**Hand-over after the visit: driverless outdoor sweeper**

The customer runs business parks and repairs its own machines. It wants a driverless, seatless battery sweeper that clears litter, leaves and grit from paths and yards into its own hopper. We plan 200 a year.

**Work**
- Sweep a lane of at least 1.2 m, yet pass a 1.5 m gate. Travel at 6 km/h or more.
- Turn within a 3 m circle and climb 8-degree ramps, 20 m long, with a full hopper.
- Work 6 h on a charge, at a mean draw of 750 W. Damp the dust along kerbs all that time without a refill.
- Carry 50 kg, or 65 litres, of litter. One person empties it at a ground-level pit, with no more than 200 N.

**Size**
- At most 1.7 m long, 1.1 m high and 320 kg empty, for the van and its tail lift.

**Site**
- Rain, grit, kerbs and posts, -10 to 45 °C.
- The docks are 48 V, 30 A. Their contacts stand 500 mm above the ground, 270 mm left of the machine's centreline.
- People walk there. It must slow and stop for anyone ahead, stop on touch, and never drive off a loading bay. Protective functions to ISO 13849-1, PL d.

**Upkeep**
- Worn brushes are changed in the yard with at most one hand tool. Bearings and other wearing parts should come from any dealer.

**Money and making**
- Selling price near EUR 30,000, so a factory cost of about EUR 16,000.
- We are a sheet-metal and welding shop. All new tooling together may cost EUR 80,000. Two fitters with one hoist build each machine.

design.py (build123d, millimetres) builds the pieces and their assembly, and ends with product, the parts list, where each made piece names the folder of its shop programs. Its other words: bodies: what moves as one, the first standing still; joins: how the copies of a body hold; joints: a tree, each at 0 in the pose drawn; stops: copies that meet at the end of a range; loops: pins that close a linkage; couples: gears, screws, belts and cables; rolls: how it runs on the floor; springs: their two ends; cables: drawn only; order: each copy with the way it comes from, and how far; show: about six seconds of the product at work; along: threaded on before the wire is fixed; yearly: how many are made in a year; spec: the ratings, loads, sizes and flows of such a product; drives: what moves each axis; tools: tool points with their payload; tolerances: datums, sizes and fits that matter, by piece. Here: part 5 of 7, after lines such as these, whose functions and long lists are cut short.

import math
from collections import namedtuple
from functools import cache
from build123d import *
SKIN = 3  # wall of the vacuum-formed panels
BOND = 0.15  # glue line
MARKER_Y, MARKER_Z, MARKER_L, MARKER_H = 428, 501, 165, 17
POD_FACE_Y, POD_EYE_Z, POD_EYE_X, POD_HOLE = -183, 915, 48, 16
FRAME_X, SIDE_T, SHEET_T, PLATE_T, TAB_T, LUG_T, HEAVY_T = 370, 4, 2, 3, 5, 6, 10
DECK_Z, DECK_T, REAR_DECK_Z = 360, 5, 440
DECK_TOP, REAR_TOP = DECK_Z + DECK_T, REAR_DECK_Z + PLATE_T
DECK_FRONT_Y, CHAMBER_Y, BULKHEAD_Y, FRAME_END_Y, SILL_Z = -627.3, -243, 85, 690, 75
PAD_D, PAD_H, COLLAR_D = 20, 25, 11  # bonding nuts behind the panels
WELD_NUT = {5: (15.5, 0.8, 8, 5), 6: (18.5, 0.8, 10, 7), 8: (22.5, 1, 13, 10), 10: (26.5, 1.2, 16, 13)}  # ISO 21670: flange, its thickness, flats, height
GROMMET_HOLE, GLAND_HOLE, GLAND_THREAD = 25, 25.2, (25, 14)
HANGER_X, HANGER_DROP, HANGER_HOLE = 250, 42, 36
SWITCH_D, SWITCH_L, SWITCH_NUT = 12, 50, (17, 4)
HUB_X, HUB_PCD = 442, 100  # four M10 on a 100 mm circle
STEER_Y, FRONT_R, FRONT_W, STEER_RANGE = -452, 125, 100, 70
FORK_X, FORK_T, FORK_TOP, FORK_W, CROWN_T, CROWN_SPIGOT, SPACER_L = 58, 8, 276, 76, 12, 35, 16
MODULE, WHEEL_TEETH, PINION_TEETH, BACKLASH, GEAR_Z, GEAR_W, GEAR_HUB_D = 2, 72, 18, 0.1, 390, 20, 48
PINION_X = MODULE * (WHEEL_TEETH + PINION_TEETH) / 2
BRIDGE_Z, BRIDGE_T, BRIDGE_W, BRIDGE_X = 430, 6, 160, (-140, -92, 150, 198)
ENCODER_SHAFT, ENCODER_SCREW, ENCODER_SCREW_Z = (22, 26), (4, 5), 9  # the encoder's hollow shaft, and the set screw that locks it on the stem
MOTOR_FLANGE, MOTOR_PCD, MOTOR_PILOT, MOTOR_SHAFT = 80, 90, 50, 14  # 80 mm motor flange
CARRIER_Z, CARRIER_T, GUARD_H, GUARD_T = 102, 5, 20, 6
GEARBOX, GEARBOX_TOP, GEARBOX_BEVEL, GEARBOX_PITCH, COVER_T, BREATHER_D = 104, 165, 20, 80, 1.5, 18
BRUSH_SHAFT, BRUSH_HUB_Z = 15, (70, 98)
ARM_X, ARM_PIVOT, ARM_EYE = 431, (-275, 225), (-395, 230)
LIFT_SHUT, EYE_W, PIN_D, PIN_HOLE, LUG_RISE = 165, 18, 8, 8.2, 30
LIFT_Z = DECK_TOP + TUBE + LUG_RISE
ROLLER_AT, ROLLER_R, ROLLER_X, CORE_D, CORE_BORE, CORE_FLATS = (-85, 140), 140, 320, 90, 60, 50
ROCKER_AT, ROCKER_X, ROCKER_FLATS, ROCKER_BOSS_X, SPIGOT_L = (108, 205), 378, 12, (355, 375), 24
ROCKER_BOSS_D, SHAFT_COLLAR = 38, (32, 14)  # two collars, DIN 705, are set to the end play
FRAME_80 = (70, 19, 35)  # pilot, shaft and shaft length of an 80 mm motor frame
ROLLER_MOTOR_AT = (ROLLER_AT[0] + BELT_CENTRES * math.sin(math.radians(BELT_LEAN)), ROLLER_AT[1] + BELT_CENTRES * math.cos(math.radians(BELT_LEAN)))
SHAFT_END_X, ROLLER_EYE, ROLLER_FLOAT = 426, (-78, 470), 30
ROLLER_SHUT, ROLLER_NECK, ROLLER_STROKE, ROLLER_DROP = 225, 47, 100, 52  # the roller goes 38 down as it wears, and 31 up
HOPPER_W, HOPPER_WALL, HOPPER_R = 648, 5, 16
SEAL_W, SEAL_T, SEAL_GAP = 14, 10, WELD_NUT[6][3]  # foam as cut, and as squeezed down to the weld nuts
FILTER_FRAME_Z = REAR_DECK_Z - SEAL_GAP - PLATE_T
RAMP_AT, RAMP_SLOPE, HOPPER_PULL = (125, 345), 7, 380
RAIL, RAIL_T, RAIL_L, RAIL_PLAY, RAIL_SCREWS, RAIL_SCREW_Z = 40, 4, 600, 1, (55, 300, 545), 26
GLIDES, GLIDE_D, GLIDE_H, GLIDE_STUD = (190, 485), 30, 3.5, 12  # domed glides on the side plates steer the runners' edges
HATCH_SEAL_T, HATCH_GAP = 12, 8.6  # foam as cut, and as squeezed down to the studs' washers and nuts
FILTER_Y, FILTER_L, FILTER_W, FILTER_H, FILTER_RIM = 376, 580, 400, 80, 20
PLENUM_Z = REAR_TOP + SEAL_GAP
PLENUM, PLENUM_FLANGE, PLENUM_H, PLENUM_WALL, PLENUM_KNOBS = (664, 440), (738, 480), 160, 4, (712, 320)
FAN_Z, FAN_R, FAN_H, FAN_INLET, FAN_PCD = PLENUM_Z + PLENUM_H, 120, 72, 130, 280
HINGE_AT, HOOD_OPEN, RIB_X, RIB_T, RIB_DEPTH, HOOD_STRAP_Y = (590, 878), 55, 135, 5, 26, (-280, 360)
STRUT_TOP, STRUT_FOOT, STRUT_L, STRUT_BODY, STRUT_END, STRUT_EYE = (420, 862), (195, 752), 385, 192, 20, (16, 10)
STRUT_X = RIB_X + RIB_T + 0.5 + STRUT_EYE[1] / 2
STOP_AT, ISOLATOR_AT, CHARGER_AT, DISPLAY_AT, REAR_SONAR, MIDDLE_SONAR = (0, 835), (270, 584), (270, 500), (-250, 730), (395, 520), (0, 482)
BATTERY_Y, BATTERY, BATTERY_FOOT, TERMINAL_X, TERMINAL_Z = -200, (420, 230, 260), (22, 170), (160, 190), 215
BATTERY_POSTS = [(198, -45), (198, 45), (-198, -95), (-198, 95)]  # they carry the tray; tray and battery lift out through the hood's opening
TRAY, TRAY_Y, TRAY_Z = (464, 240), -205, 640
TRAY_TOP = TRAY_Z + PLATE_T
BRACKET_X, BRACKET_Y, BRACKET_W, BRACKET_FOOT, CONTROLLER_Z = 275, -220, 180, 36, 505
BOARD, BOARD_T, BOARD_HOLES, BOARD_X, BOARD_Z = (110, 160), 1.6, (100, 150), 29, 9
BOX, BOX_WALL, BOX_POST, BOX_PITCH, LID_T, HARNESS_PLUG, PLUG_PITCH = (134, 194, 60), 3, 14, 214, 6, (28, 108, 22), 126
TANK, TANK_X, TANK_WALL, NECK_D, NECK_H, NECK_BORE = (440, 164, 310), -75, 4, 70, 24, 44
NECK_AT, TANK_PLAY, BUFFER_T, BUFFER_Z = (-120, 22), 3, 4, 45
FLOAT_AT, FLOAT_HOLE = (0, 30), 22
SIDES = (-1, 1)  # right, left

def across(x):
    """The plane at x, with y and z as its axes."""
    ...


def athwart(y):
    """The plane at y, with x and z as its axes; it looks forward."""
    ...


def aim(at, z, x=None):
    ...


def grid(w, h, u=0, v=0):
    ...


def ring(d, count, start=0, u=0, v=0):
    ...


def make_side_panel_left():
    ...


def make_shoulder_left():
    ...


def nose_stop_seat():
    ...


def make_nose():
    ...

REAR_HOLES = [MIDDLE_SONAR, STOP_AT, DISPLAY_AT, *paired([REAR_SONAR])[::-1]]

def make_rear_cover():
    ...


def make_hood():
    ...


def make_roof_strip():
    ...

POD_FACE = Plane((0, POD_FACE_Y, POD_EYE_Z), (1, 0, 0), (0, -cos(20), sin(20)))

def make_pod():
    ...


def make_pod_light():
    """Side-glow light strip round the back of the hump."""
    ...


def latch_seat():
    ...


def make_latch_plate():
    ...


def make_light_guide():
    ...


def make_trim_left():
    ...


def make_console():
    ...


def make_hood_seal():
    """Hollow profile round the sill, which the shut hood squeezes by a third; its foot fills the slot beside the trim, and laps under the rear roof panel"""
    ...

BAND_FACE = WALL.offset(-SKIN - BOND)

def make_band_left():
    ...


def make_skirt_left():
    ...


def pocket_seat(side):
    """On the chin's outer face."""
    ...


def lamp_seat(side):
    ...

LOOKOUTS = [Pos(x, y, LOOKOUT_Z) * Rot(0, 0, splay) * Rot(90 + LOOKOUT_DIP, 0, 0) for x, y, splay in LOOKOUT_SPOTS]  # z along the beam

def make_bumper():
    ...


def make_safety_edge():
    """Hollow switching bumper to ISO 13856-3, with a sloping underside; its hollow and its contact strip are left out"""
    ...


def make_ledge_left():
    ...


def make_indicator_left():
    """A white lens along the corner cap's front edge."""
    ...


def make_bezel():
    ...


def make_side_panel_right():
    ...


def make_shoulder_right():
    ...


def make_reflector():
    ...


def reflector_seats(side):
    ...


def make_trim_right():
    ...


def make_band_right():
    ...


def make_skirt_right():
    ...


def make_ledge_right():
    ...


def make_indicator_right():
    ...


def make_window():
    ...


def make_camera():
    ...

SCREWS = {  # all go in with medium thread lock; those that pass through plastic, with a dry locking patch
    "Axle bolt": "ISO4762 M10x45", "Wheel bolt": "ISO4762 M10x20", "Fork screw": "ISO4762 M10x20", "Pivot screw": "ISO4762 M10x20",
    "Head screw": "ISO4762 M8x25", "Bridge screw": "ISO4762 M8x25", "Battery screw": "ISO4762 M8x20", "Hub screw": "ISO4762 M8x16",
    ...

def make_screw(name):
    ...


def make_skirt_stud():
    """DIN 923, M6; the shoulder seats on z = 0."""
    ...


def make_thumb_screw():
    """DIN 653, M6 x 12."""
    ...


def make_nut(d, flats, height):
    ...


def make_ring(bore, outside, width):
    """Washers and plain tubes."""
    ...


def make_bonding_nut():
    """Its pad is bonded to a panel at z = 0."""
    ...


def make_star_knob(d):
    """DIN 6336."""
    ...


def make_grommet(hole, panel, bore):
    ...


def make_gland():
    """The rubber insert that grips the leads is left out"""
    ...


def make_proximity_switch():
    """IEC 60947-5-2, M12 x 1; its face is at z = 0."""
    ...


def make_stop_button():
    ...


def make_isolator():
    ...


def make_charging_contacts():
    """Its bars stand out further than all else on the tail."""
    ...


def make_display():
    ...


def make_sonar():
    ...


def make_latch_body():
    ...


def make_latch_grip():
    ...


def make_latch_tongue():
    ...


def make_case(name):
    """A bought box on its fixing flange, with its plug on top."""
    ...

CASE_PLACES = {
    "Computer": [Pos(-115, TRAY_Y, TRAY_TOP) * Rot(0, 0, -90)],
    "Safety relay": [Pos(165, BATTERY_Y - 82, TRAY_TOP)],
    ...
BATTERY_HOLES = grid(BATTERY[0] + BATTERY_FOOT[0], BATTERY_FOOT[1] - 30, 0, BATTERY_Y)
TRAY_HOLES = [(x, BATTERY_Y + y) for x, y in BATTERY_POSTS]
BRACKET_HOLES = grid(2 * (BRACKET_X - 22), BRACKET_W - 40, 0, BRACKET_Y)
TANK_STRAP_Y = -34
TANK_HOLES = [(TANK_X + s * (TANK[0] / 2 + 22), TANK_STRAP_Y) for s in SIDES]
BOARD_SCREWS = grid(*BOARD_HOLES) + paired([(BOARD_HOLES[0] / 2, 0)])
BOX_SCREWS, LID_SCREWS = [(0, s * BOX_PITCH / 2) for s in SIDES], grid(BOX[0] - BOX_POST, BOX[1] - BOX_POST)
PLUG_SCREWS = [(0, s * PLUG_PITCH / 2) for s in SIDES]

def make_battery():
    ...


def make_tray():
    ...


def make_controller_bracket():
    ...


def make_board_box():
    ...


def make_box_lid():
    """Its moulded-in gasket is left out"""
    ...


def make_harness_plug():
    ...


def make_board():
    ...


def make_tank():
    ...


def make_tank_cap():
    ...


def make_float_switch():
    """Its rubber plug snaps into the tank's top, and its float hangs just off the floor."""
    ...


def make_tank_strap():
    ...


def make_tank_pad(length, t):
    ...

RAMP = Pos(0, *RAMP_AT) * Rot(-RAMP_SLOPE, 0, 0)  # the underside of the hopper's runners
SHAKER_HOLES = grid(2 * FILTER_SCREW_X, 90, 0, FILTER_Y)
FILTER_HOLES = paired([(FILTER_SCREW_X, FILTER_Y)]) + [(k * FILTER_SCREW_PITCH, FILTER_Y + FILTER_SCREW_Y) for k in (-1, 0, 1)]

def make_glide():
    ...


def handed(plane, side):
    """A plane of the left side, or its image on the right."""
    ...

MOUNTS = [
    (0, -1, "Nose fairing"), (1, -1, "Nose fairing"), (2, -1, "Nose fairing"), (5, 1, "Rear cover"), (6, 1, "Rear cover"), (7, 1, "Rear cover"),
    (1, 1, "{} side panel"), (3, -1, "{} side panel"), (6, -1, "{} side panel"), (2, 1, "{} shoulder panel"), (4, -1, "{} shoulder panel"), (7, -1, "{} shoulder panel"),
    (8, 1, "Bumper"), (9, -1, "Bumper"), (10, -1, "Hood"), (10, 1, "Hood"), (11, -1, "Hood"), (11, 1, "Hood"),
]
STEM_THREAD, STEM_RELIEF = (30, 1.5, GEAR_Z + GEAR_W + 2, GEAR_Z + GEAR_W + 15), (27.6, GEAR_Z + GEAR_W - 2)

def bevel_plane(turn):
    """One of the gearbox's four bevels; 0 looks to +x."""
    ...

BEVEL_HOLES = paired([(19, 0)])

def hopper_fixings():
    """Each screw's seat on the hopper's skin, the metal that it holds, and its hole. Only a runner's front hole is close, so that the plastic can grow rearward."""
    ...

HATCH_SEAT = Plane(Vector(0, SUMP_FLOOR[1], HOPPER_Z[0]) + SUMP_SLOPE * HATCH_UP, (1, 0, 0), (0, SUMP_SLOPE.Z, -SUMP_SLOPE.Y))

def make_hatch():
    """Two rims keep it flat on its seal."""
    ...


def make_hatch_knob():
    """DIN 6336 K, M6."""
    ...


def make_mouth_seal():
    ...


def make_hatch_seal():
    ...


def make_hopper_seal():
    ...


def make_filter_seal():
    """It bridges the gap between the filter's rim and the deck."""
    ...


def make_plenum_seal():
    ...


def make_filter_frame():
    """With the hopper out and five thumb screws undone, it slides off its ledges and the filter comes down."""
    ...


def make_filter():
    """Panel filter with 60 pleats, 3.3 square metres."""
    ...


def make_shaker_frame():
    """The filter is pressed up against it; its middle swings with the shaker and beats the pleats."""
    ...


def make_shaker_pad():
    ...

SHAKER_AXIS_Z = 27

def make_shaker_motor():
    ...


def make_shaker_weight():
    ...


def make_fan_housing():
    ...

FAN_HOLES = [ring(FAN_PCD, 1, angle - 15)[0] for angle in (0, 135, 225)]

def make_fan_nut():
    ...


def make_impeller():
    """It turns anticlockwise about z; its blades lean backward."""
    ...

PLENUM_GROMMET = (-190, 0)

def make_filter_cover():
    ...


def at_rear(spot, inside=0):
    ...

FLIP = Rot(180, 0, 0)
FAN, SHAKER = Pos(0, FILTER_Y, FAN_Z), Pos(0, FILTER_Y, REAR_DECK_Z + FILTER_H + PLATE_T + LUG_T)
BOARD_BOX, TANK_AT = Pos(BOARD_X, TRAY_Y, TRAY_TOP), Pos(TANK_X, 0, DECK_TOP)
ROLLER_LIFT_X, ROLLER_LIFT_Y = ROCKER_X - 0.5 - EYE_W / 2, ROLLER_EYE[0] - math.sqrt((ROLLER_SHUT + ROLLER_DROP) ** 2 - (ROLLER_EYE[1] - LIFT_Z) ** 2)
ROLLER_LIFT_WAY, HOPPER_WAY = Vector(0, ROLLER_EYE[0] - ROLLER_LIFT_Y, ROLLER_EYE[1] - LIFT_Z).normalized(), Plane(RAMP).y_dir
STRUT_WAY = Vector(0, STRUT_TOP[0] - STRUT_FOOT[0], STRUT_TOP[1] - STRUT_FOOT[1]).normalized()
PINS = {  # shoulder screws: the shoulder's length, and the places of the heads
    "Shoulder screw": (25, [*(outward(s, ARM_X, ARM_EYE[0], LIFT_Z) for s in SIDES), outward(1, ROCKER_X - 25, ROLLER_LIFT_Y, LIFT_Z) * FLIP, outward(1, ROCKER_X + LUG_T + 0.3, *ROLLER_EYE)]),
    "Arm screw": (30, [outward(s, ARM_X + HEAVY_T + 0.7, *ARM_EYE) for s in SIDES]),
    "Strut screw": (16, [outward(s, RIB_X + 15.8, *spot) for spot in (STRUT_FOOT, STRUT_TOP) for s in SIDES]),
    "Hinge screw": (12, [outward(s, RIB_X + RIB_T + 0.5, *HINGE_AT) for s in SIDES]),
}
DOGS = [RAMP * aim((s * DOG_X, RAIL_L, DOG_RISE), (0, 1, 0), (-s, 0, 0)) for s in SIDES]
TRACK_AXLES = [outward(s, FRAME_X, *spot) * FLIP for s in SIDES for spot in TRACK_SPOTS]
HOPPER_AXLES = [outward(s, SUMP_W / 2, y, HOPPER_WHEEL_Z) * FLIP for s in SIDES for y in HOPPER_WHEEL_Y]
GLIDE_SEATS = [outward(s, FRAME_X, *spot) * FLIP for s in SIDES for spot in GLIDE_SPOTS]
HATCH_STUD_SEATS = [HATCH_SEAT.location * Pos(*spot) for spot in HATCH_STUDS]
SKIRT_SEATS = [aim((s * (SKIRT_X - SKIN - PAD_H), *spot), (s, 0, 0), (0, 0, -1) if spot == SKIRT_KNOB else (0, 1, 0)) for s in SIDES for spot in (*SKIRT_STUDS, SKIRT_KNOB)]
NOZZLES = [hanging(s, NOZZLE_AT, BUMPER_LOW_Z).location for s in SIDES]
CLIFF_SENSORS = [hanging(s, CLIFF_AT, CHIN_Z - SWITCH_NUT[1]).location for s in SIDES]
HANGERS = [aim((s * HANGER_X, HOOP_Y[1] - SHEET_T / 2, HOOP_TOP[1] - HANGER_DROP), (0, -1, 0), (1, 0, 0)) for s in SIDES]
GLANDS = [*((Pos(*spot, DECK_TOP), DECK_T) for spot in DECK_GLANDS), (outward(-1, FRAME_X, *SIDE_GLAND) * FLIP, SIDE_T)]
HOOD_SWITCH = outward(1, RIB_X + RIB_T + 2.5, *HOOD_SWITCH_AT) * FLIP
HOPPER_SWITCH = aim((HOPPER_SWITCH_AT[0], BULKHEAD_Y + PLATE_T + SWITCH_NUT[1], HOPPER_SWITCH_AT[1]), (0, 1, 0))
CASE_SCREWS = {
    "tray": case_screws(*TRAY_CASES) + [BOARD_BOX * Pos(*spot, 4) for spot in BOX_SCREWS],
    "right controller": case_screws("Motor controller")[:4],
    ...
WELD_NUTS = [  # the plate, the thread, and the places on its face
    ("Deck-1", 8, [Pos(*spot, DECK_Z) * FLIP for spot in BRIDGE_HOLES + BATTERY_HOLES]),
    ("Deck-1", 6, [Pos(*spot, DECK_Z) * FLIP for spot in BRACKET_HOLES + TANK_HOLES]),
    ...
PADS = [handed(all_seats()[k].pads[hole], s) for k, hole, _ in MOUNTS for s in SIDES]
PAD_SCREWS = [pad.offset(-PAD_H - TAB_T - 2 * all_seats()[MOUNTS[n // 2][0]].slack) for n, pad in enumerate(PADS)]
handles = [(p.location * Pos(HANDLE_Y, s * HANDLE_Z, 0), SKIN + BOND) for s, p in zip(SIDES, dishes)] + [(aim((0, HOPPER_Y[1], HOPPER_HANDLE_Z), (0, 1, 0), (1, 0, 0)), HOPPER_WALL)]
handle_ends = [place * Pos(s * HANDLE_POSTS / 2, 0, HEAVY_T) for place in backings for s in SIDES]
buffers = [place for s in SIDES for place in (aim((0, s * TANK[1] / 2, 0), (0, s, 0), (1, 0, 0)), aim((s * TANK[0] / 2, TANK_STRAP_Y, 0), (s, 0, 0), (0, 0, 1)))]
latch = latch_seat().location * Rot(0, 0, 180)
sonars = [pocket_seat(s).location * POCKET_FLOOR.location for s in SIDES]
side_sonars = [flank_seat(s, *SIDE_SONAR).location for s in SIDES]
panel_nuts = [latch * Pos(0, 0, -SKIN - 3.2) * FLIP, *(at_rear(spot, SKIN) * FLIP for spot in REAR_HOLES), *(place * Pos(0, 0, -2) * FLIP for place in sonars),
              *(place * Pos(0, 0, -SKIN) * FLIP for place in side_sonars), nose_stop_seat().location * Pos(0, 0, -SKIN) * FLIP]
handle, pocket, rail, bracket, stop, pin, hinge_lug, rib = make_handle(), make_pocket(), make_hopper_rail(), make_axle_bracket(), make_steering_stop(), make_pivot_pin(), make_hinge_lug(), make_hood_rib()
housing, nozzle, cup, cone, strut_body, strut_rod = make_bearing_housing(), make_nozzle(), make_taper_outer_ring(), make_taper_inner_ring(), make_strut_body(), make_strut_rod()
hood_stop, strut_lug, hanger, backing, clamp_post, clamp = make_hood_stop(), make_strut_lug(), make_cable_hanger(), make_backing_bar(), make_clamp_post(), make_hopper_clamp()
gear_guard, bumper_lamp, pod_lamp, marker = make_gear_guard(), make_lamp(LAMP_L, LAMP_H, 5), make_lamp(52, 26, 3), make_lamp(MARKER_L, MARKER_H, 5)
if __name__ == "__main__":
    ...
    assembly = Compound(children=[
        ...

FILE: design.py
        *[seat * Pos(0, 0, t) * make_screw("Hopper screw") for seat, t, _ in hopper_fixings()],  # Hopper screw
        HATCH_SEAT.offset(HATCH_GAP).location * make_hatch(),  # Hopper hatch-1
        HATCH_SEAT.offset(HATCH_GAP - HATCH_SEAL_T).location * make_hatch_seal(),  # Hatch seal-1
        *[seat * Pos(0, 0, -HOPPER_WALL - 1.6) * FLIP * make_screw("Hatch screw") for seat in HATCH_STUD_SEATS],  # Hatch screw
        *[seat * Pos(0, 0, z) * make_ring(6.4, 18, 1.6) for z in (-HOPPER_WALL - 1.6, 0) for seat in HATCH_STUD_SEATS],  # Washer
        *[seat * Pos(0, 0, 1.6) * make_nut(6, 10, 7) for seat in HATCH_STUD_SEATS],  # Lock nut
        *[seat * Pos(0, 0, HATCH_GAP + COVER_T) * make_hatch_knob() for seat in HATCH_STUD_SEATS],  # Hatch knob
        *[seat * make_glide() for seat in GLIDE_SEATS],  # Runner glide
        *[seat * Pos(0, 0, -SIDE_T) * FLIP * make_nut(6, 10, 7) for seat in GLIDE_SEATS],  # Lock nut
        *[place * clamp for place in DOGS],  # Hopper clamp
        *[place * Pos(0, 0, FORK_T) * make_star_knob(8) for place in DOGS],  # Clamp knob
        athwart(BULKHEAD_Y + PLATE_T + SEAL_T).location * make_mouth_seal(),  # Mouth seal-1
        Pos(0, 0, FILTER_FRAME_Z - SEAL_T) * make_hopper_seal(),  # Hopper seal-1
        Pos(0, 0, REAR_DECK_Z - SEAL_GAP) * make_filter_seal(),  # Filter seal-1
        Pos(0, 0, FILTER_FRAME_Z) * make_filter_frame(),  # Filter frame-1
        *[Pos(*spot, FILTER_FRAME_Z) * FLIP * make_thumb_screw() for spot in FILTER_HOLES],  # Filter screw
        Pos(0, FILTER_Y, REAR_TOP) * make_plenum_seal(),  # Cover seal-1
        Pos(0, FILTER_Y, REAR_DECK_Z) * make_filter(),  # Panel filter-1
        Pos(0, FILTER_Y, REAR_TOP) * make_shaker_frame(),  # Shaker frame-1
        SHAKER * Pos(0, 0, -LUG_T) * make_shaker_pad(),  # Shaker pad-1
        *[Pos(*spot, REAR_TOP + PLATE_T) * make_screw("Shaker screw") for spot in SHAKER_HOLES],  # Shaker screw
        SHAKER * make_shaker_motor(),  # Shaker motor-1
        SHAKER * make_shaker_weight(),  # Shaker weight-1
        Pos(0, FILTER_Y, PLENUM_Z) * make_filter_cover(),  # Filter cover-1
        FAN * make_fan_housing(),  # Suction fan-1
        FAN * make_impeller(),  # Impeller-1
        *[FAN * Pos(*spot, -PLENUM_WALL) * make_fan_nut() for spot in FAN_HOLES],  # Fan nut
        *[FAN * Pos(*spot, 12) * make_screw("Fan screw") for spot in FAN_HOLES],  # Fan screw
        Pos(0, BATTERY_Y, DECK_TOP) * make_battery(),  # Battery-1
        *[Pos(*spot, DECK_TOP + 5) * make_screw("Battery screw") for spot in BATTERY_HOLES],  # Battery screw
        make_tray(),  # Electronics tray-1
        *[Pos(s * BRACKET_X, BRACKET_Y, DECK_TOP) * Rot(0, 0, 90 - 90 * s) * make_controller_bracket() for s in SIDES],  # Controller bracket
        *[Pos(*spot, DECK_TOP + PLATE_T) * make_screw("Deck screw") for spot in BRACKET_HOLES + TANK_HOLES],  # Deck screw
        *[Pos(*spot, TRAY_TOP) * make_screw("Deck screw") for spot in TRAY_HOLES],  # Deck screw
        *[place * make_case("Computer") for place in CASE_PLACES["Computer"]],  # Computer
        *[place * make_case("Safety relay") for place in CASE_PLACES["Safety relay"]],  # Safety relay
        *[place * make_case("Fuse box") for place in CASE_PLACES["Fuse box"]],  # Fuse box
        *[place * make_case("Contactor") for place in CASE_PLACES["Contactor"]],  # Contactor
        *[place * make_case("Motor controller") for place in CASE_PLACES["Motor controller"]],  # Motor controller
        *[place * make_case("Motor driver") for place in CASE_PLACES["Motor driver"]],  # Motor driver
        *[place * make_case("Converter") for place in CASE_PLACES["Converter"]],  # Converter
        *[place * make_case("Water pump") for place in CASE_PLACES["Water pump"]],  # Water pump
        *[place * make_case("Lidar") for place in CASE_PLACES["Lidar"]],  # Lidar
        *[place * make_case("Horn") for place in CASE_PLACES["Horn"]],  # Horn
        *[place * make_case("Safety radar") for place in CASE_PLACES["Safety radar"]],  # Safety radar
        *[place * make_screw("Case screw") for places in CASE_SCREWS.values() for place in places],  # Case screw
        BOARD_BOX * make_board_box(),  # Board box-1
        BOARD_BOX * Pos(0, 0, BOX[2]) * make_box_lid(),  # Board box lid-1
        BOARD_BOX * Pos(0, 0, BOX[2] + LID_T) * make_harness_plug(),  # Harness plug-1
        BOARD_BOX * Pos(0, 0, BOARD_Z) * make_board(),  # Chassis board-1
        *[BOARD_BOX * Pos(*spot, BOARD_Z + BOARD_T) * make_screw("Board screw") for spot in BOARD_SCREWS],  # Board screw
        *[place * make_gland() for place, _ in GLANDS],  # Cable gland
        *[place * Pos(0, 0, -wall) * FLIP * make_nut(GLAND_THREAD[0], 32, 6) for place, wall in GLANDS],  # Gland nut
        *[place * make_grommet(HANGER_HOLE, SHEET_T, 30) for place in HANGERS],  # Hanger grommet
        FAN * Pos(*PLENUM_GROMMET) * make_grommet(GROMMET_HOLE, PLENUM_WALL, 4),  # Cover grommet-1
        HOOD_SWITCH * make_proximity_switch(),  # Hood sensor-1
        HOPPER_SWITCH * make_proximity_switch(),  # Hopper sensor-1
        *[place * make_proximity_switch() for place in CLIFF_SENSORS + LOOKOUTS],  # Cliff sensor
        *[place * Pos(0, 0, -depth) * FLIP * make_nut(SWITCH_D, *SWITCH_NUT) for place in (HOOD_SWITCH, HOPPER_SWITCH, *CLIFF_SENSORS) for depth in (0, SWITCH_NUT[1] + PLATE_T)],  # Sensor nut
        *[place * Pos(0, 0, -SKIN) * FLIP * make_nut(SWITCH_D, *SWITCH_NUT) for place in NOZZLES],  # Sensor nut
        *[place * Pos(0, 0, -depth) * FLIP * make_nut(SWITCH_D, *SWITCH_NUT) for place in LOOKOUTS for depth in (0, SWITCH_NUT[1] + PLATE_T)],  # Sensor nut
        TANK_AT * make_tank(),  # Water tank-1
        TANK_AT * Pos(*FLOAT_AT, TANK[2]) * make_float_switch(),  # Float switch-1
        Pos(TANK_X + NECK_AT[0], NECK_AT[1], DECK_TOP + TANK[2] + NECK_H) * make_tank_cap(),  # Tank cap-1
        Pos(TANK_X, TANK_STRAP_Y, DECK_TOP) * make_tank_strap(),  # Tank strap-1
        Pos(TANK_X, TANK_STRAP_Y, DECK_TOP + TANK[2] + SEAL_GAP - SEAL_T) * make_tank_pad(TANK[0] - 40, SEAL_T),  # Tank pad-1
        *[TANK_AT * Pos(0, 0, BUFFER_Z) * place * Pos(0, 0, TANK_PLAY - BUFFER_T) * make_tank_pad(60, BUFFER_T) for place in buffers],  # Tank buffer
        *[pad.location * make_bonding_nut() for pad in PADS],  # Bonding nut
        *[place * Pos(0, 0, PAD_H) * make_bonding_nut() for place in SKIRT_SEATS],  # Bonding nut
        *[seat.location * FLIP * make_screw("Panel screw") for seat in PAD_SCREWS],  # Panel screw
        *[place * FLIP * make_skirt_stud() for place in SKIRT_SEATS[:3] + SKIRT_SEATS[4:7]],  # Skirt stud
        make_skirt_right(),  # Right skirt-1
        make_skirt_left(),  # Left skirt-1
        make_side_panel_right(),  # Right side panel-1
        make_side_panel_left(),  # Left side panel-1
        make_band_right(),  # Right band-1
        make_band_left(),  # Left band-1

        *[handed(BAND_FACE, s).location * Pos(MARKER_Y, s * MARKER_Z, BOND) * marker for s in SIDES],  # Side marker lamp
        *[place * handle for place, _ in handles],  # Handle
        *[place * Pos(0, 0, 1.6) * make_screw("Handle screw") for place in handle_ends],  # Handle screw
        make_shoulder_right(),  # Right shoulder panel-1
        make_shoulder_left(),  # Left shoulder panel-1
        make_trim_right(),  # Right trim strip-1
        make_trim_left(),  # Left trim strip-1
        *[seat.location * make_reflector() for s in SIDES for seat in reflector_seats(s)],  # Trim reflector
        make_nose(),  # Nose fairing-1
        make_light_guide(),  # Front light strip-1
        make_bumper(),  # Bumper-1
        make_ledge_right(),  # Right corner cap-1
        make_ledge_left(),  # Left corner cap-1
        make_indicator_right(),  # Right corner lamp-1
        make_indicator_left(),  # Left corner lamp-1
        make_safety_edge(),  # Safety edge-1
        make_bezel(),  # Nose bezel-1
        make_window(),  # Lidar window-1
        *[lamp_seat(s).offset(0.05).location * bumper_lamp for s in SIDES],  # Bumper lamp
        *[pocket_seat(s).location * pocket for s in SIDES],  # Sensor pocket
        *[place * make_sonar() for place in (*sonars, *(at_rear(spot) for spot in (*REAR_HOLES[-2:], MIDDLE_SONAR)), *side_sonars)],  # Ultrasonic sensor
        make_rear_cover(),  # Rear cover-1
        make_console(),  # Rear roof panel-1
        at_rear(STOP_AT) * make_stop_button(),  # Emergency stop button-1
        nose_stop_seat().location * make_stop_button(),  # Emergency stop button-2
        at_rear(ISOLATOR_AT) * make_isolator(),  # Isolator switch-1
        at_rear(CHARGER_AT) * make_charging_contacts(),  # Charging contacts-1
        at_rear(DISPLAY_AT) * make_display(),  # Display-1
        latch * make_latch_body(),  # Latch body-1
        latch * make_latch_grip(),  # Latch grip-1
        latch * make_latch_tongue(),  # Latch tongue-1
        *[place * make_nut(22, 26, 4) for place in panel_nuts],  # Panel nut
        make_hood(),  # Hood-1
        make_hood_seal(),  # Hood seal-1
        *[Pos(s * (RIB_X + RIB_T / 2), 0, 0) * rib for s in SIDES],  # Hood rib
        make_roof_strip(),  # Roof strip-1
        make_pod(),  # Camera pod-1
        make_pod_light(),  # Pod light strip-1
        POD_FACE.location * make_camera(),  # Camera-1
        *[POD_FACE.location * Pos(s * POD_EYE_X, 0, 11 + BOND) * pod_lamp for s in SIDES],  # Camera lamp
        latch_seat().location * make_latch_plate(),  # Latch plate-1
        *[aim((s * STRUT_X, *STRUT_TOP), -STRUT_WAY, (1, 0, 0)) * strut_body for s in SIDES],  # Gas spring body
        *[aim((s * STRUT_X, *STRUT_FOOT), STRUT_WAY, (1, 0, 0)) * strut_rod for s in SIDES],  # Gas spring rod
    ])


# ---------------------------------------------------------------- the product

HANDS = ((1, "Right", -1), (2, "Left", 1))


def some(name, *numbers):
    return [f"{name}-{k}" for k in numbers]


def batch(name, count, k=1, after=0):
    """The k-th run of count copies."""
    return some(name, *range(after + count * (k - 1) + 1, after + count * k + 1))


def each(k, *names):
    return [f"{name}-{k}" for name in names]


def fixings(name, panel):
    """The bonding nuts or screws that hold a panel."""
    return [f"{name}-{2 * m + k}" for m, (_, _, held) in enumerate(MOUNTS) for k, hand, _ in HANDS if held.format(hand) == panel]


def put(copies, way=None, travel=40):
    return {"put": [copies] if isinstance(copies, str) else copies} | ({"from": list(way), "travel": travel} if way else {})


def built(name, steps, way, travel):
    return [{"group": name, "steps": steps}, put(f"@{name}", way, travel)]


def joined(kind, host, copies):
    return [[copy, host, kind] for copy in copies]


def joint(name, kind, on, moves, at, axis, **more):
    return {"name": name, "type": kind, "on": on, "moves": moves, "at": list(at), "axis": list(axis), **more}


def lead(d, start, *between, finish="black rubber"):
    """A cable from one end, through points, to the other; a name among them says which body carries what follows."""
    body, through = "frame", []
    for point in (*start, *between[:-1], *between[-1][::-1]):
        if isinstance(point, str):
            body = point
        else:
            through.append([body, list(point)])
    return {"d": d, "finish": finish, "through": through}


ABOVE, BELOW, AHEAD, BEHIND, LEFT, RIGHT = (0, 0, 1), (0, 0, -1), (0, -1, 0), (0, 1, 0), (1, 0, 0), (-1, 0, 0)
STEEL, BLACK, WHITE, GREY, GREEN, LIT = "mild steel S235", "black paint", "#f6f6f4 plastic", "#4b4d4f plastic", "#3d7232 plastic", "#52d867 plastic"

MADE = [
    (STEEL, BLACK, "Deck", "Right side plate", "Left side plate", "Chamber wall", "Bulkhead", "Rear deck", "Cross tube", "Nose tube", "Main tube", "Short tube", "Axle bracket",
     "Bush housing", "Pivot brace", "Skirt bracket", "Steering stop", "Lug", "Front hoop", "Middle hoop", "Rear hoop", "Panel tab", "Hinge lug", "Striker", "Hood rib", "Fork leg", "Stop arm",
     "Steering bridge", "Gear guard", "Pivot tube", "Motor carrier", "Idler arm", "Drive arm", "Roller door", "Shaker frame", "Shaker pad", "Filter frame", "Tank strap", "Clamp post",
     "Hood stop", "Strut lug", "Switch bracket", "Cable hanger", "Backing bar", "Belt guard plate", "Belt guard rim", "Guard post", "Electronics tray", "Controller bracket",
     "Sill plate", "Deck doubler", "Tail bracket", "Filter ledge", "Mudguard", "Radar shelf", "Wheel bar", "Swing tube", "Spring post"),
    ("structural steel S355", "#55585a paint", "Brush guard"),
    (STEEL, "#55585a paint", "Tangle wire"),
    (STEEL, "zinc steel", "Long clamp strip", "Short clamp strip", "Steering head", "Hopper clamp", "Sensor flag"),
    ("steel DC01", "#1c1d1e paint", "Right drive cover", "Left drive cover"),
    ("structural steel S355", BLACK, "Steering stem", "Fork crown", "Brush arm", "Pivot pin", "Swing head", "Swing pin", "Swing stop"),
    ("stainless spring steel 301", "steel", "Swing spring"),
    ("steel C45", "zinc steel", "Front axle", "Cross shaft", "Idler hub", "Drive hub", "Steering gear", "Steering pinion", "Bearing spacer"),
    ("aluminium 6061-T6", "aluminium", "Brush hub", "Bearing housing", "Hopper runner"),
    ("aluminium 6061-T6", "#9b9b9b paint", "Handle"),
    ("ASA", WHITE, "Hood", "Nose fairing", "Rear cover", "Right side panel", "Left side panel", "Right shoulder panel", "Left shoulder panel", "Right corner cap", "Left corner cap"),
    ("ASA", GREEN, "Right skirt", "Left skirt"),
    ("ASA", GREY, "Bumper", "Right band", "Left band", "Roof strip"),
    ("ASA", "#121212 plastic", "Camera pod", "Rear roof panel", "Sensor pocket", "Filter cover"),
    ("ASA", "#3a3c3d plastic", "Nose bezel"),
    ("ASA", "#9a9a9c plastic", "Latch plate"),
    ("acrylic", "black plastic", "Lidar window"),  # a grade that passes infrared
    ("HDPE", "dark grey plastic", "Hopper"),
    ("HDPE", "white plastic", "Water tank"),
    ("rubber NR", "#4a1220 plastic", "Front flap"),
    ("rubber NBR", "black rubber", "Rear flap", "Side flap"),
    ("foam", "black rubber", "Mouth seal", "Hopper seal", "Filter seal", "Cover seal"),
    ("FR4", "green plastic", "Chassis board"),
    (STEEL, BLACK, "Radar stand", "Bumper beam", "Cliff bracket", "Gate hood", "Gate cheek", "Hopper hatch"),
    (STEEL, BLACK, "Front clamp strip", "Corner clamp strip"),
    ("rubber NR", "#4a1220 plastic", "Corner flap", "Cheek flap"),
    ("foam", "black rubber", "Hatch seal"),
]


def tapped(d, places, depth, male=False, pitch=None):
    return [{"male": male, "d": d, "pitch": pitch or {5: 0.8, 6: 1, 8: 1.25, 10: 1.5}[d], "from": list(place.position), "to": list((place * Pos(0, 0, -depth)).position)} for place in places]


def unit(name, material, finish, grams, threads=None):
    return {"bought": name, "material": material, "finish": finish, "grams": grams} | ({"threads": threads} if threads else {})


def neck(length):
    return tapped(22, [Pos()], length, True, 1.5)


def centre_hole(end):
    return tapped(6, [Pos(0, 0, -end) * FLIP], 14)


TRANSAXLE = "transaxle: brushless motor 48 V 800 W 2.55 N m 3000 rpm, gearbox 20:1 with differential, encoder, spring brake 8 N m with hand release, IP65"
STEERING_MOTOR = "planetary gear motor, brushless 48 V 200 W 3000 rpm, 25:1, Hall sensors, IP65"
ENCODER = "absolute magnetic encoder, 10 mm hollow shaft, stator coupling, CAN, 24 V"
BRUSH_MOTOR = "right-angle gear motor, brushless 48 V 90 W 3000 rpm, 30:1, Hall sensors, IP65"
ROLLER_DRIVE = "brushless motor 48 V 800 W 3.8 N m 2000 rpm, 80 mm frame, 70 pilot, shaft 19 x 35, Hall sensors, IP65"
ACTUATOR, LONG_ACTUATOR = (f"electric linear actuator 24 V, 750 N, 12 mm/s, stroke {stroke}, with potentiometer and end switches, IP65" for stroke in (60, ROLLER_STROKE))
BOX_NAME = "enclosure IP67, 194 x 134 x 66, with fixing flanges, gasketed lid and brass inserts"
BALL_BEARING = "sealed ball bearing 6204-2RS C3, 20 x 47 x 14"  # the greater clearance, as both rings are pressed
BLOWER = "centrifugal fan, brushless motor 48 V 200 W 3000 rpm with driver, CAN, IP54"
VIBRATOR = "vibration motor, brushless 24 V 20 W 3000 rpm, with eccentric weight"
LATCH, GAS_SPRING, CAMERA = "quarter-turn latch with detent, 22 mm", "gas spring with eyes 8/18, stroke 150, length 385, 150 N", "automotive camera, GMSL, with two LED status lamps 24 V 2 W"
BOUGHT = {
    **{name: {"bought": size} for name, size in SCREWS.items()},
    "Transaxle": unit(TRANSAXLE, "aluminium", "dark grey paint", 19000),
    "Half shaft": unit(TRANSAXLE, "steel", "zinc steel", 2700, tapped(10, [Pos(*s) for s in ring(HUB_PCD, 4, 45)], 13.8)),
    "Rear rim": unit("solid rubber wheel 270 x 80, 4 x 100", "aluminium", "#5d5f62 paint", 1400),
    "Rear tyre": unit("solid rubber wheel 270 x 80, 4 x 100", "rubber", "#48494b plastic", 3300),
    "Front rim": unit("ribbed solid rubber wheel 250 x 100, hub for two 6204", "aluminium", "#3c3d3f paint", 1500),
    "Front tyre": unit("ribbed solid rubber wheel 250 x 100, hub for two 6204", "rubber", "black rubber", 3000),
    "Taper bearing cup": unit("taper roller bearing 30207, 35 x 72 x 18.25", "bearing steel 100Cr6", "ground steel", 110),
    "Taper bearing cone": unit("taper roller bearing 30207, 35 x 72 x 18.25", "bearing steel 100Cr6", "ground steel", 220),
    "Bearing inner ring": unit(BALL_BEARING, "bearing steel 100Cr6", "ground steel", 36),
    "Bearing outer ring": unit(BALL_BEARING, "bearing steel 100Cr6", "ground steel", 72),
    "Stem seal": unit("rotary shaft seal 45 x 72 x 8, type AS, nbr", "rubber", "black rubber", 40),
    "Stem nut": unit("thin nut DIN 936 M30x1.5, with locking patch", "steel", "zinc steel", 110, tapped(STEM_THREAD[0], [Pos(0, 0, 12)], 12, pitch=STEM_THREAD[1])),
    "Stem bush": unit("plain composite bush 10 x 12 x 6", "bronze with PTFE", "bronze", 2),
    "Stem key": unit("parallel key DIN 6885 A 10 x 8 x 18", "steel", "steel", 10),
    "Pulley key": unit("parallel key DIN 6885 A 6 x 6 x 22", "steel", "steel", 6),
    "Motor key": unit("parallel key DIN 6885 A 5 x 5 x 16", "steel", "steel", 3),
    "Steering motor": unit(STEERING_MOTOR, "aluminium", BLACK, 2100),
    "Steering motor shaft": unit(STEERING_MOTOR, "steel", "steel", 150, centre_hole(BRIDGE_Z + BRIDGE_T - GEAR_Z + 0.5)),
    "Steering encoder": unit(ENCODER, "aluminium", "aluminium", 110),
    "Encoder shaft": unit(ENCODER, "stainless steel", "steel", 30, tapped(ENCODER_SCREW[0], [aim((-ENCODER_SHAFT[0] / 2, 0, ENCODER_SCREW_Z), RIGHT)], 6, pitch=0.7)),
    "Encoder set screw": {"bought": "ISO4026 M4x5"},
    "Brush motor": unit(BRUSH_MOTOR, "aluminium", BLACK, 2300, tapped(6, [Pos(*s, CARRIER_Z + CARRIER_T) * FLIP for s in grid(GEARBOX_PITCH, GEARBOX_PITCH)], 14)
                        + tapped(5, [bevel_plane(turn).location * Pos(*s) for turn in (0, -90) for s in BEVEL_HOLES], 11)),
    "Brush motor shaft": unit(BRUSH_MOTOR, "stainless steel", "steel", 150, centre_hole(CARRIER_Z + CARRIER_T - BRUSH_HUB_Z[0] - 0.5)),
    "Side brush": unit("conical side brush 475 mm, PP bristles 0.8", "PP", "#262626 plastic", 1500),
    "Guard cover": unit("clip-on wear profile for 20 x 6 flat bar, PE-UHMW, UV-stabilised, cut to length", "HDPE", "#55585a plastic", 35),
    "Roller brush": unit("roller brush 280 x 640, PP bristles 0.5 in eight chevron rows", "PP", "#3a3a36 plastic", 3600),
    "Bush": unit("flanged composite bush 20 x 23 x 16.5, flange 30", "bronze with PTFE", "bronze", 15),
    "Pivot washer": unit("large washer ISO 7093 M10", "steel", "zinc steel", 12),
    "Hub washer": unit("heavy washer 8.4 x 25 x 4, 200 HV", "steel", "zinc steel", 14),
    "Hub screw": {"bought": SCREWS["Hub screw"] + " with thread lock"},
    "Washer": unit("large washer ISO 7093 M6", "steel", "zinc steel", 3),
    "Lift actuator": unit(ACTUATOR, "aluminium", BLACK, 680),
    "Lift rod": unit(ACTUATOR, "stainless steel", "steel", 200),
    "Roller lift actuator": unit(LONG_ACTUATOR, "aluminium", BLACK, 740),
    "Roller lift rod": unit(LONG_ACTUATOR, "stainless steel", "steel", 250),
    "Pulley washer": unit("washer DIN 440 6.6 x 22 x 2", "steel", "zinc steel", 5),
    "Bridge washer": unit("heavy washer DIN 6340 8.4 x 23 x 4", "steel", "zinc steel", 11),
    "Shaft collar": unit("shaft collar DIN 705 A 20 x 32 x 14", "steel", "zinc steel", 51, tapped(6, [across(SHAFT_COLLAR[0] / 2).location], 6)),
    "Set screw": {"bought": "ISO4026 M6x8"},
    "Axle screw": unit("shoulder screw ISO 7379 12 x 25, M10, hardened, 12.9, zinc flake", "alloy steel 42CrMo4", "zinc flake steel", 46, tapped(10, [Pos()], 16, True)),
    "Track roller": unit("nylon roller 30 x 25, plain bore 12", "PA6", "white plastic", 17),
    "Hopper wheel": unit("nylon wheel 75 x 25, plain bore 12", "PA6", "black plastic", 90),
    "Skirt stud": unit("pan head screw with shoulder DIN 923 M6 x 3.2", "stainless steel", "steel", 6, tapped(6, [Pos()], 9, True)),
    "Filter screw": unit("knurled thumb screw DIN 653 M6x12", "stainless steel", "steel", 20, tapped(6, [Pos()], 12, True)),
    **{name: unit(f"shoulder screw ISO 7379 8 x {length}, M6, hardened, 12.9, zinc flake", "alloy steel 42CrMo4", "zinc flake steel", 8 + 0.4 * length, tapped(6, [Pos(0, 0, -length)], 11, True)) for name, (length, _) in PINS.items()},
    "Lock nut": {"bought": "ISO7040 M6"},
    **{f"M{d} weld nut": unit(f"hexagon weld nut with flange ISO 21670 M{d}", "steel", BLACK, grams, tapped(d, [Pos() * FLIP], WELD_NUT[d][3])) for d, grams in {5: 2.3, 6: 4, 8: 9, 10: 18}.items()},
    "Roller motor": unit(ROLLER_DRIVE, "aluminium", BLACK, 3300, tapped(6, [Pos(*s) * FLIP for s in ring(MOTOR_PCD, 4, 45)], 7)),
    "Roller motor shaft": unit(ROLLER_DRIVE, "steel", "steel", 220, centre_hole(FRAME_80[2])),
    "Motor pulley": unit("timing pulley HTD 5M, 24 teeth, 25 mm belt, bore 19, keyway", "steel", "zinc steel", 230),
    "Roller pulley": unit("timing pulley HTD 5M, 80 teeth, 25 mm belt, bore 20, keyway", "aluminium", "aluminium", 720),
    "Toothed belt": unit("timing belt HTD 5M, 25 wide, 980 long", "rubber CR", "black rubber", 90),
    "Star knob": unit("star knob 32, M6x16 stud, DIN 6336", "PA6 with a steel stud", "black plastic", 16, tapped(6, [Pos()], 16, True)),
    "Hatch knob": unit("star knob 32, M6 bush, DIN 6336 K", "PA6 with a steel bush", "black plastic", 14, tapped(6, [Pos() * FLIP], 12)),
    "Runner glide": unit("domed nylon glide 30 mm, M6x12 stud", "PA6 with a steel stud", "white plastic", 6, tapped(6, [Pos()], GLIDE_STUD, True)),
    "Clamp knob": unit("star knob 40, M8x20 stud, DIN 6336", "PA6 with a steel stud", "black plastic", 30, tapped(8, [Pos()], 20, True)),
    "Idler knob": unit("star knob 50, M10x20 stud, DIN 6336", "PA6 with a steel stud", "black plastic", 55, tapped(10, [Pos()], 20, True)),
    "Spray nozzle": unit("deflector spray nozzle 0.2 l/min with anti-drip valve, M12 bulkhead thread and hose tail", "POM", "white plastic", 14, tapped(SWITCH_D, [Pos()], 12, True, 1)),
    "Panel filter": unit("pleated polyester panel filter 580 x 400 x 80", "polyester in a steel frame", "#e8e4d8 plastic", 3200),
    "Shaker motor": unit(VIBRATOR, "aluminium", BLACK, 420),
    "Shaker weight": unit(VIBRATOR, "steel", "zinc steel", 70),
    "Suction fan": unit(BLOWER, "aluminium", "aluminium", 3400),
    "Fan nut": unit("bonding fastener, M6 through, on a 20 mm pad", "stainless steel", "steel", 6, tapped(6, [Pos(0, 0, -6) * FLIP], 5.7 + PLENUM_WALL)),
    "Impeller": unit(BLOWER, "aluminium", "aluminium", 450),
    "Battery": unit("LiFePO4 battery 48 V 100 Ah with BMS protection, thermistors and a 200 W heater run from the charger before a cold charge, 200 A peak, IP67", "steel case", "#28496e paint", 38000, tapped(6, [Pos(*s, TRAY_Z - DECK_TOP) for s in BATTERY_POSTS], 15)),
    "Computer": unit("vehicle computer 24 V 60 W with IMU, GNSS and modem, IP67", "aluminium", "dark grey paint", 2400),
    "Safety relay": unit("configurable safety relay 24 V, PL d, twelve two-channel inputs, encoder speed monitor, two force-guided outputs 8 A, two safe signal outputs, CAN, IP67", "PA6", "yellow plastic", 340),
    "Fuse box": unit("sealed fuse box 58 V, 150 A main fuse and eight branch fuses, IP67", "PA6", "black plastic", 260),
    "Contactor": unit("sealed contactor 48 V 200 A with precharge, 24 V coil", "PA6", "black plastic", 380),
    "Motor controller": unit("brushless motor controller 48 V 60 A peak, CAN, brake output, speed-limit input, IP65", "aluminium", "aluminium", 950),
    "Motor driver": unit("brushless motor driver 48 V 12 A peak, CAN, IP65", "aluminium", BLACK, 220),
    "Converter": unit("DC-DC converter 48 V to 24 V 15 A, potted", "aluminium", "aluminium", 480),
    "Water pump": unit("diaphragm water pump 24 V 15 W with strainer", "PP", "black plastic", 480),
    "Lidar": unit("solid-state lidar 70 degrees, Ethernet, 24 V 8 W", "aluminium", BLACK, 580),
    "Horn": unit("warning sounder 24 V 2 W, IP67", "ABS", "black plastic", 90),
    "Safety radar": unit("safety radar sensor, PL d, 100 degrees, 5 m, two switched fields, 24 V 3 W, IP67", "PA6", "black plastic", 150),
    "Safety edge": unit("pressure-sensitive safety edge 25 x 50, 35 mm overtravel, ISO 13856-3, 8.2 kOhm, self-adhesive, made to shape", "rubber EPDM", GREY, 620),
    "Board box": unit(BOX_NAME, "PC", "grey plastic", 260, tapped(3, [Pos(*s, BOARD_Z) for s in BOARD_SCREWS], 6, pitch=0.5) + tapped(5, [Pos(*s, BOX[2]) for s in LID_SCREWS], 10)),
    "Board box lid": unit(f"lid of the {BOX_NAME}", "PC", "grey plastic", 120, tapped(5, [Pos(*s, LID_T) for s in PLUG_SCREWS], LID_T)),
    "Harness plug": unit("sealed bulkhead connector, 48 ways, 13 A, keyed, IP67", "PA6", "black plastic", 90),
    "Cable gland": unit("cable gland M25 x 1.5, long thread, with an insert for its leads", "PA6", "black plastic", 22, tapped(GLAND_THREAD[0], [Pos()], GLAND_THREAD[1], True, 1.5)),
    "Gland nut": unit("hex lock nut M25x1.5", "PA6", "black plastic", 3, tapped(GLAND_THREAD[0], [Pos(0, 0, 6)], 6, pitch=1.5)),
    "Hanger grommet": unit("rubber grommet for a 36 mm hole, 36 x 30, 2 mm panel", "rubber EPDM", "black rubber", 3),
    "Cover grommet": unit("sealing grommet for a 4 mm lead, 25 mm hole, 4 mm panel", "rubber EPDM", "black rubber", 5),
    "Hood sensor": unit("inductive safety sensor M12, 4 mm, 24 V", "stainless steel", "steel", 30, tapped(SWITCH_D, [Pos()], 40, True, 1)),
    "Hopper sensor": unit("inductive safety sensor M12, 4 mm, flush, 24 V, IP69K", "stainless steel", "steel", 30, tapped(SWITCH_D, [Pos()], 40, True, 1)),
    "Cliff sensor": unit("laser time-of-flight distance sensor M12, class 1, 2 m, 100 Hz, CAN, 24 V, IP67", "stainless steel", "steel", 30, tapped(SWITCH_D, [Pos()], 40, True, 1)),
    "Float switch": unit("float level switch, reed contact that opens when dry, with push-in rubber plug, 300 mm stem", "rubber EPDM", "black plastic", 45),
    "Hood seal": unit("self-adhesive hollow EPDM sealing profile, cut to length", "EPDM foam", "black rubber", 120),
    "Sensor nut": unit("hex lock nut M12x1", "stainless steel", "steel", 4, tapped(SWITCH_D, [Pos(0, 0, SWITCH_NUT[1])], SWITCH_NUT[1], pitch=1)),
    "Tank pad": unit("self-adhesive foam tape 30 x 10, cut to length", "foam", "black rubber", 15),
    "Tank buffer": unit("self-adhesive foam tape 30 x 4, cut to length", "foam", "black rubber", 1),
    "Tank cap": unit("vented push-in tank cap 44 mm with hose port", "rubber EPDM", "blue plastic", 45),
    "Bonding nut": unit("bonding fastener, M6 collar 25 mm on a 20 mm pad", "stainless steel", "steel", 18, tapped(6, [Pos(0, 0, -PAD_H) * FLIP], 18)),
    "Side marker lamp": unit("self-adhesive LED marker lamp 24 V 1 W, 165 mm", "PC", "#b9bcbe plastic", 18),
    "Bumper lamp": unit("self-adhesive LED lamp, green, 24 V 1 W, 80 mm", "PC", LIT, 9),
    **{f"{hand} corner lamp": unit(f"flexible LED strip 12 mm, white, 24 V 1 W, self-adhesive, lead at the {hand.lower()}", "TPU", "#dfe3e6 plastic", 5) for _, hand, _ in HANDS},
    "Right trim strip": unit("self-adhesive EPDM trim profile 22 x 4, cut to length", "rubber EPDM", "#1e1f20 plastic", 100),
    "Left trim strip": unit("self-adhesive EPDM trim profile 22 x 4, cut to length", "rubber EPDM", "#1e1f20 plastic", 100),
    "Trim reflector": unit("self-adhesive reflector 21 x 20", "acrylic", "#bfe8cc plastic", 1),
    "Front light strip": unit("flexible LED strip in a TPU sleeve, green, 24 V 4 W, self-adhesive", "TPU", LIT, 55),
    "Pod light strip": unit("flexible side-glow LED strip 5 mm, green, 24 V 2 W, self-adhesive", "TPU", LIT, 10),
    "Ultrasonic sensor": unit("ultrasonic range sensor 24 V, CAN, M22, IP67", "PBT", "black plastic", 22, neck(20)),
    "Emergency stop button": unit("emergency stop button 22 mm, 40 mm head, twist release, 2 NC", "PA6", "red plastic", 55, neck(16)),
    "Isolator switch": unit("battery isolator switch 48 V 200 A with key, four-hole flange", "PA6", "red plastic", 220),
    "Charging contacts": unit("docking charge contacts, two poles, 60 V 30 A, with blocking diode, four-hole flange", "PA6 with copper bars", "copper", 380),
    "Display": unit("touch display 7 inch, 24 V 5 W, IP65, 22 mm fixing", "PC", "black plastic", 380, neck(20)),
    "Latch body": unit(LATCH, "PA6-GF30", "#e6e6e6 plastic", 35, neck(24)),
    "Latch grip": unit(LATCH, "PA6-GF30", "#cfcfd0 plastic", 50),
    "Latch tongue": unit(LATCH, "stainless steel", "steel", 42),
    "Panel nut": unit("hex lock nut M22x1.5", "PA6", "black plastic", 2, tapped(22, [Pos(0, 0, 4)], 4, pitch=1.5)),
    "Camera": unit(CAMERA, "PC", "black plastic", 130),
    "Camera lamp": unit(CAMERA, "PC", LIT, 5),
    "Gas spring body": unit(GAS_SPRING, "steel", BLACK, 190),
    "Gas spring rod": unit(GAS_SPRING, "steel", "chrome", 100),
}

# ---- What moves as one


def lock_nuts(name, *numbers):
    """The nuts of those shoulder screws."""
    screws = [copy for kind, (_, places) in PINS.items() for copy in batch(kind, len(places))]
    return [f"Lock nut-{screws.index(copy) + 1}" for copy in some(name, *numbers)]


def pinned(name, *numbers):
    return some(name, *numbers) + lock_nuts(name, *numbers)


def weld_nuts(row):
    """The copies in a row of WELD_NUTS."""
    _, thread, places = WELD_NUTS[row]
    return batch(f"M{thread} weld nut", len(places), after=sum(len(p) for _, d, p in WELD_NUTS[:row] if d == thread))


def with_nuts(*plates):
    return [*plates, *(nut for row, (host, *_) in enumerate(WELD_NUTS) if host in plates for nut in weld_nuts(row))]


def keyed(k):
    return each(k, "Motor key", "Washer", "Shaft screw")


def screws_of(group):
    """The copies in a group of CASE_SCREWS."""
    groups = [name for name, places in CASE_SCREWS.items() for _ in places]
    return [f"Case screw-{k}" for k, name in enumerate(groups, 1) if name == group]


BRUSH_LIFT = LIFT_Z - ARM_EYE[1] - LIFT_SHUT
HOOD_TABS = batch("Panel tab", 4, after=20)
HOPPER_WASHERS, HOPPER_NUTS = batch("Washer", 12, after=17), batch("Lock nut", 12, after=12)
HATCH_WASHERS, HATCH_NUTS = batch("Washer", 4, after=29), batch("Lock nut", 2, after=24)
bodies = {
    "frame": ["Deck-1"],
    "fork": each(1, "Steering stem", "Fork crown", "Stop arm", "Stem key", "Steering gear", "Stem nut", "Front axle") + batch("Taper bearing cone", 2) + batch("Fork leg", 2) + batch("Fork screw", 2)
    + batch("Bearing inner ring", 2) + batch("Bearing spacer", 2) + each(1, "Encoder shaft", "Encoder set screw"),
    "steering pinion": ["Steering motor shaft-1", "Steering pinion-1", *keyed(3)],
    "front wheel": ["Front rim-1", "Front tyre-1", *batch("Bearing outer ring", 2)],
    "roller arms": each(1, "Cross shaft", "Idler arm", "Drive arm", "Roller motor", "Toothed belt") + batch("Bearing housing", 2) + batch("Housing screw", 6) + batch("Motor screw", 4, 2)
    + batch("Bearing outer ring", 4, after=2) + batch("Pivot washer", 2, 2) + ["Pivot screw-3", "Idler knob-1"] + batch("Shaft collar", 2) + batch("Set screw", 2)
    + batch("Washer", 4, after=9) + pinned("Shoulder screw", 4)
    + each(1, "Belt guard plate", "Belt guard rim") + batch("Guard post", 2) + batch("Guard screw", 2),
    "roller": each(1, "Roller brush", "Idler hub", "Drive hub", "Pulley key", "Roller pulley") + batch("Bearing inner ring", 4, after=2) + batch("Hub washer", 2) + batch("Hub screw", 2)
    + batch("Bearing spacer", 2, 2),
    "roller rotor": ["Roller motor shaft-1", "Motor pulley-1", "Pulley key-2", "Pulley washer-1", "Shaft screw-4"],
    "roller actuator": ["Roller lift actuator-1"],
    "roller rod": ["Roller lift rod-1"],
    "impeller": ["Impeller-1"],
    "shaker": ["Shaker weight-1"],
    "hopper": ["Hopper-1", "Handle-3", "Backing bar-3", "Sensor flag-1", *batch("Handle screw", 2, 3), *batch("Washer", 2, 3, 3), *batch("Hopper runner", 2), *with_nuts(*batch("Wheel bar", 2))]
    + batch("Axle screw", 4, after=len(TRACK_AXLES)) + batch("Hopper screw", 12) + HOPPER_WASHERS + HOPPER_NUTS
    + each(1, "Hopper hatch", "Hatch seal") + batch("Hatch screw", 2) + batch("Hatch knob", 2) + HATCH_WASHERS + HATCH_NUTS,
    **{copy.lower().replace("-", " "): [copy] for copy in batch("Track roller", len(TRACK_AXLES)) + batch("Hopper wheel", 4)},
    "hood": each(1, "Hood", "Roof strip", "Camera pod", "Pod light strip", "Camera", "Latch plate", "Latch body", "Panel nut") + batch("Camera lamp", 2) + batch("Hood rib", 2) + HOOD_TABS
    + fixings("Bonding nut", "Hood") + fixings("Panel screw", "Hood") + pinned("Strut screw", 3, 4),
    "hood latch": each(1, "Latch grip", "Latch tongue"),
}
joints = [
    joint("steering", "hinge", "frame", "fork", (0, STEER_Y, DECK_Z), ABOVE, range=[-STEER_RANGE, STEER_RANGE]),
    joint("steering pinion", "hinge", "frame", "steering pinion", (PINION_X, STEER_Y, BRIDGE_Z), ABOVE),
    joint("front wheel", "hinge", "fork", "front wheel", (0, STEER_Y, FRONT_R), LEFT),
    joint("roller arms", "hinge", "frame", "roller arms", (0, *ROCKER_AT), LEFT),
    joint("roller", "hinge", "roller arms", "roller", (0, *ROLLER_AT), LEFT),
    joint("roller rotor", "hinge", "roller arms", "roller rotor", (ROCKER_X, *ROLLER_MOTOR_AT), LEFT),
    joint("roller actuator swing", "hinge", "frame", "roller actuator", (ROLLER_LIFT_X, ROLLER_LIFT_Y, LIFT_Z), LEFT),
    joint("roller lift", "slide", "roller actuator", "roller rod", (ROLLER_LIFT_X, *ROLLER_EYE), ROLLER_LIFT_WAY, range=[-ROLLER_DROP, ROLLER_STROKE - ROLLER_DROP]),
    joint("fan", "hinge", "frame", "impeller", (0, FILTER_Y, FAN_Z + FAN_H), ABOVE),
    joint("shaker", "hinge", "frame", "shaker", (SHAKER * Pos(25, 0, SHAKER_AXIS_Z)).position, LEFT),
    joint("hopper", "slide", "frame", "hopper", (RAMP * Pos(0, RAIL_L / 2, 0)).position, HOPPER_WAY, range=[0, HOPPER_PULL], comes_out=True, after={"right clamp": 90, "left clamp": 90},
          holds_by=each(1, "Hopper clamp", "Hopper runner")),
    *(joint(f"track roller {k}", "hinge", "frame", f"track roller {k}", place.position, LEFT) for k, place in enumerate(TRACK_AXLES, 1)),
    *(joint(f"hopper wheel {k}", "hinge", "hopper", f"hopper wheel {k}", place.position, LEFT) for k, place in enumerate(HOPPER_AXLES, 1)),
    joint("hood", "hinge", "frame", "hood", (0, *HINGE_AT), RIGHT, range=[0, HOOD_OPEN], after={"hood latch": 90}, holds_by=each(1, "Gas spring body", "Gas spring rod")),
    joint("hood latch", "hinge", "hood", "hood latch", latch_seat().origin, latch_seat().z_dir, range=[0, 90], holds_by=each(1, "Latch body", "Latch grip")),
]
# Each lift's pin lies at the end of a slot, held there by weight; the arms can ride up off it
loops = [{"between": ["roller rod", "roller arms"], "at": [ROLLER_LIFT_X, *ROLLER_EYE], "axis": LEFT}]
drives = [
    {"joint": "steering", "by": ["Steering motor-1", "Steering motor shaft-1"], "rated": 50, "peak": 100, "speed": 60},
    {"joint": "roller", "by": ["Roller motor-1", "Roller motor shaft-1"], "rated": 12, "peak": 24, "speed": 3600},
    {"joint": "roller lift", "by": each(1, "Roller lift actuator", "Roller lift rod"), "rated": 750, "peak": 900, "speed": 12},
    {"joint": "fan", "by": ["Suction fan-1", "Impeller-1"], "rated": 0.6, "peak": 1.2, "speed": 18000},
    {"joint": "shaker", "by": ["Shaker motor-1", "Shaker weight-1"], "rated": 0.06, "peak": 0.12, "speed": 18000},
]
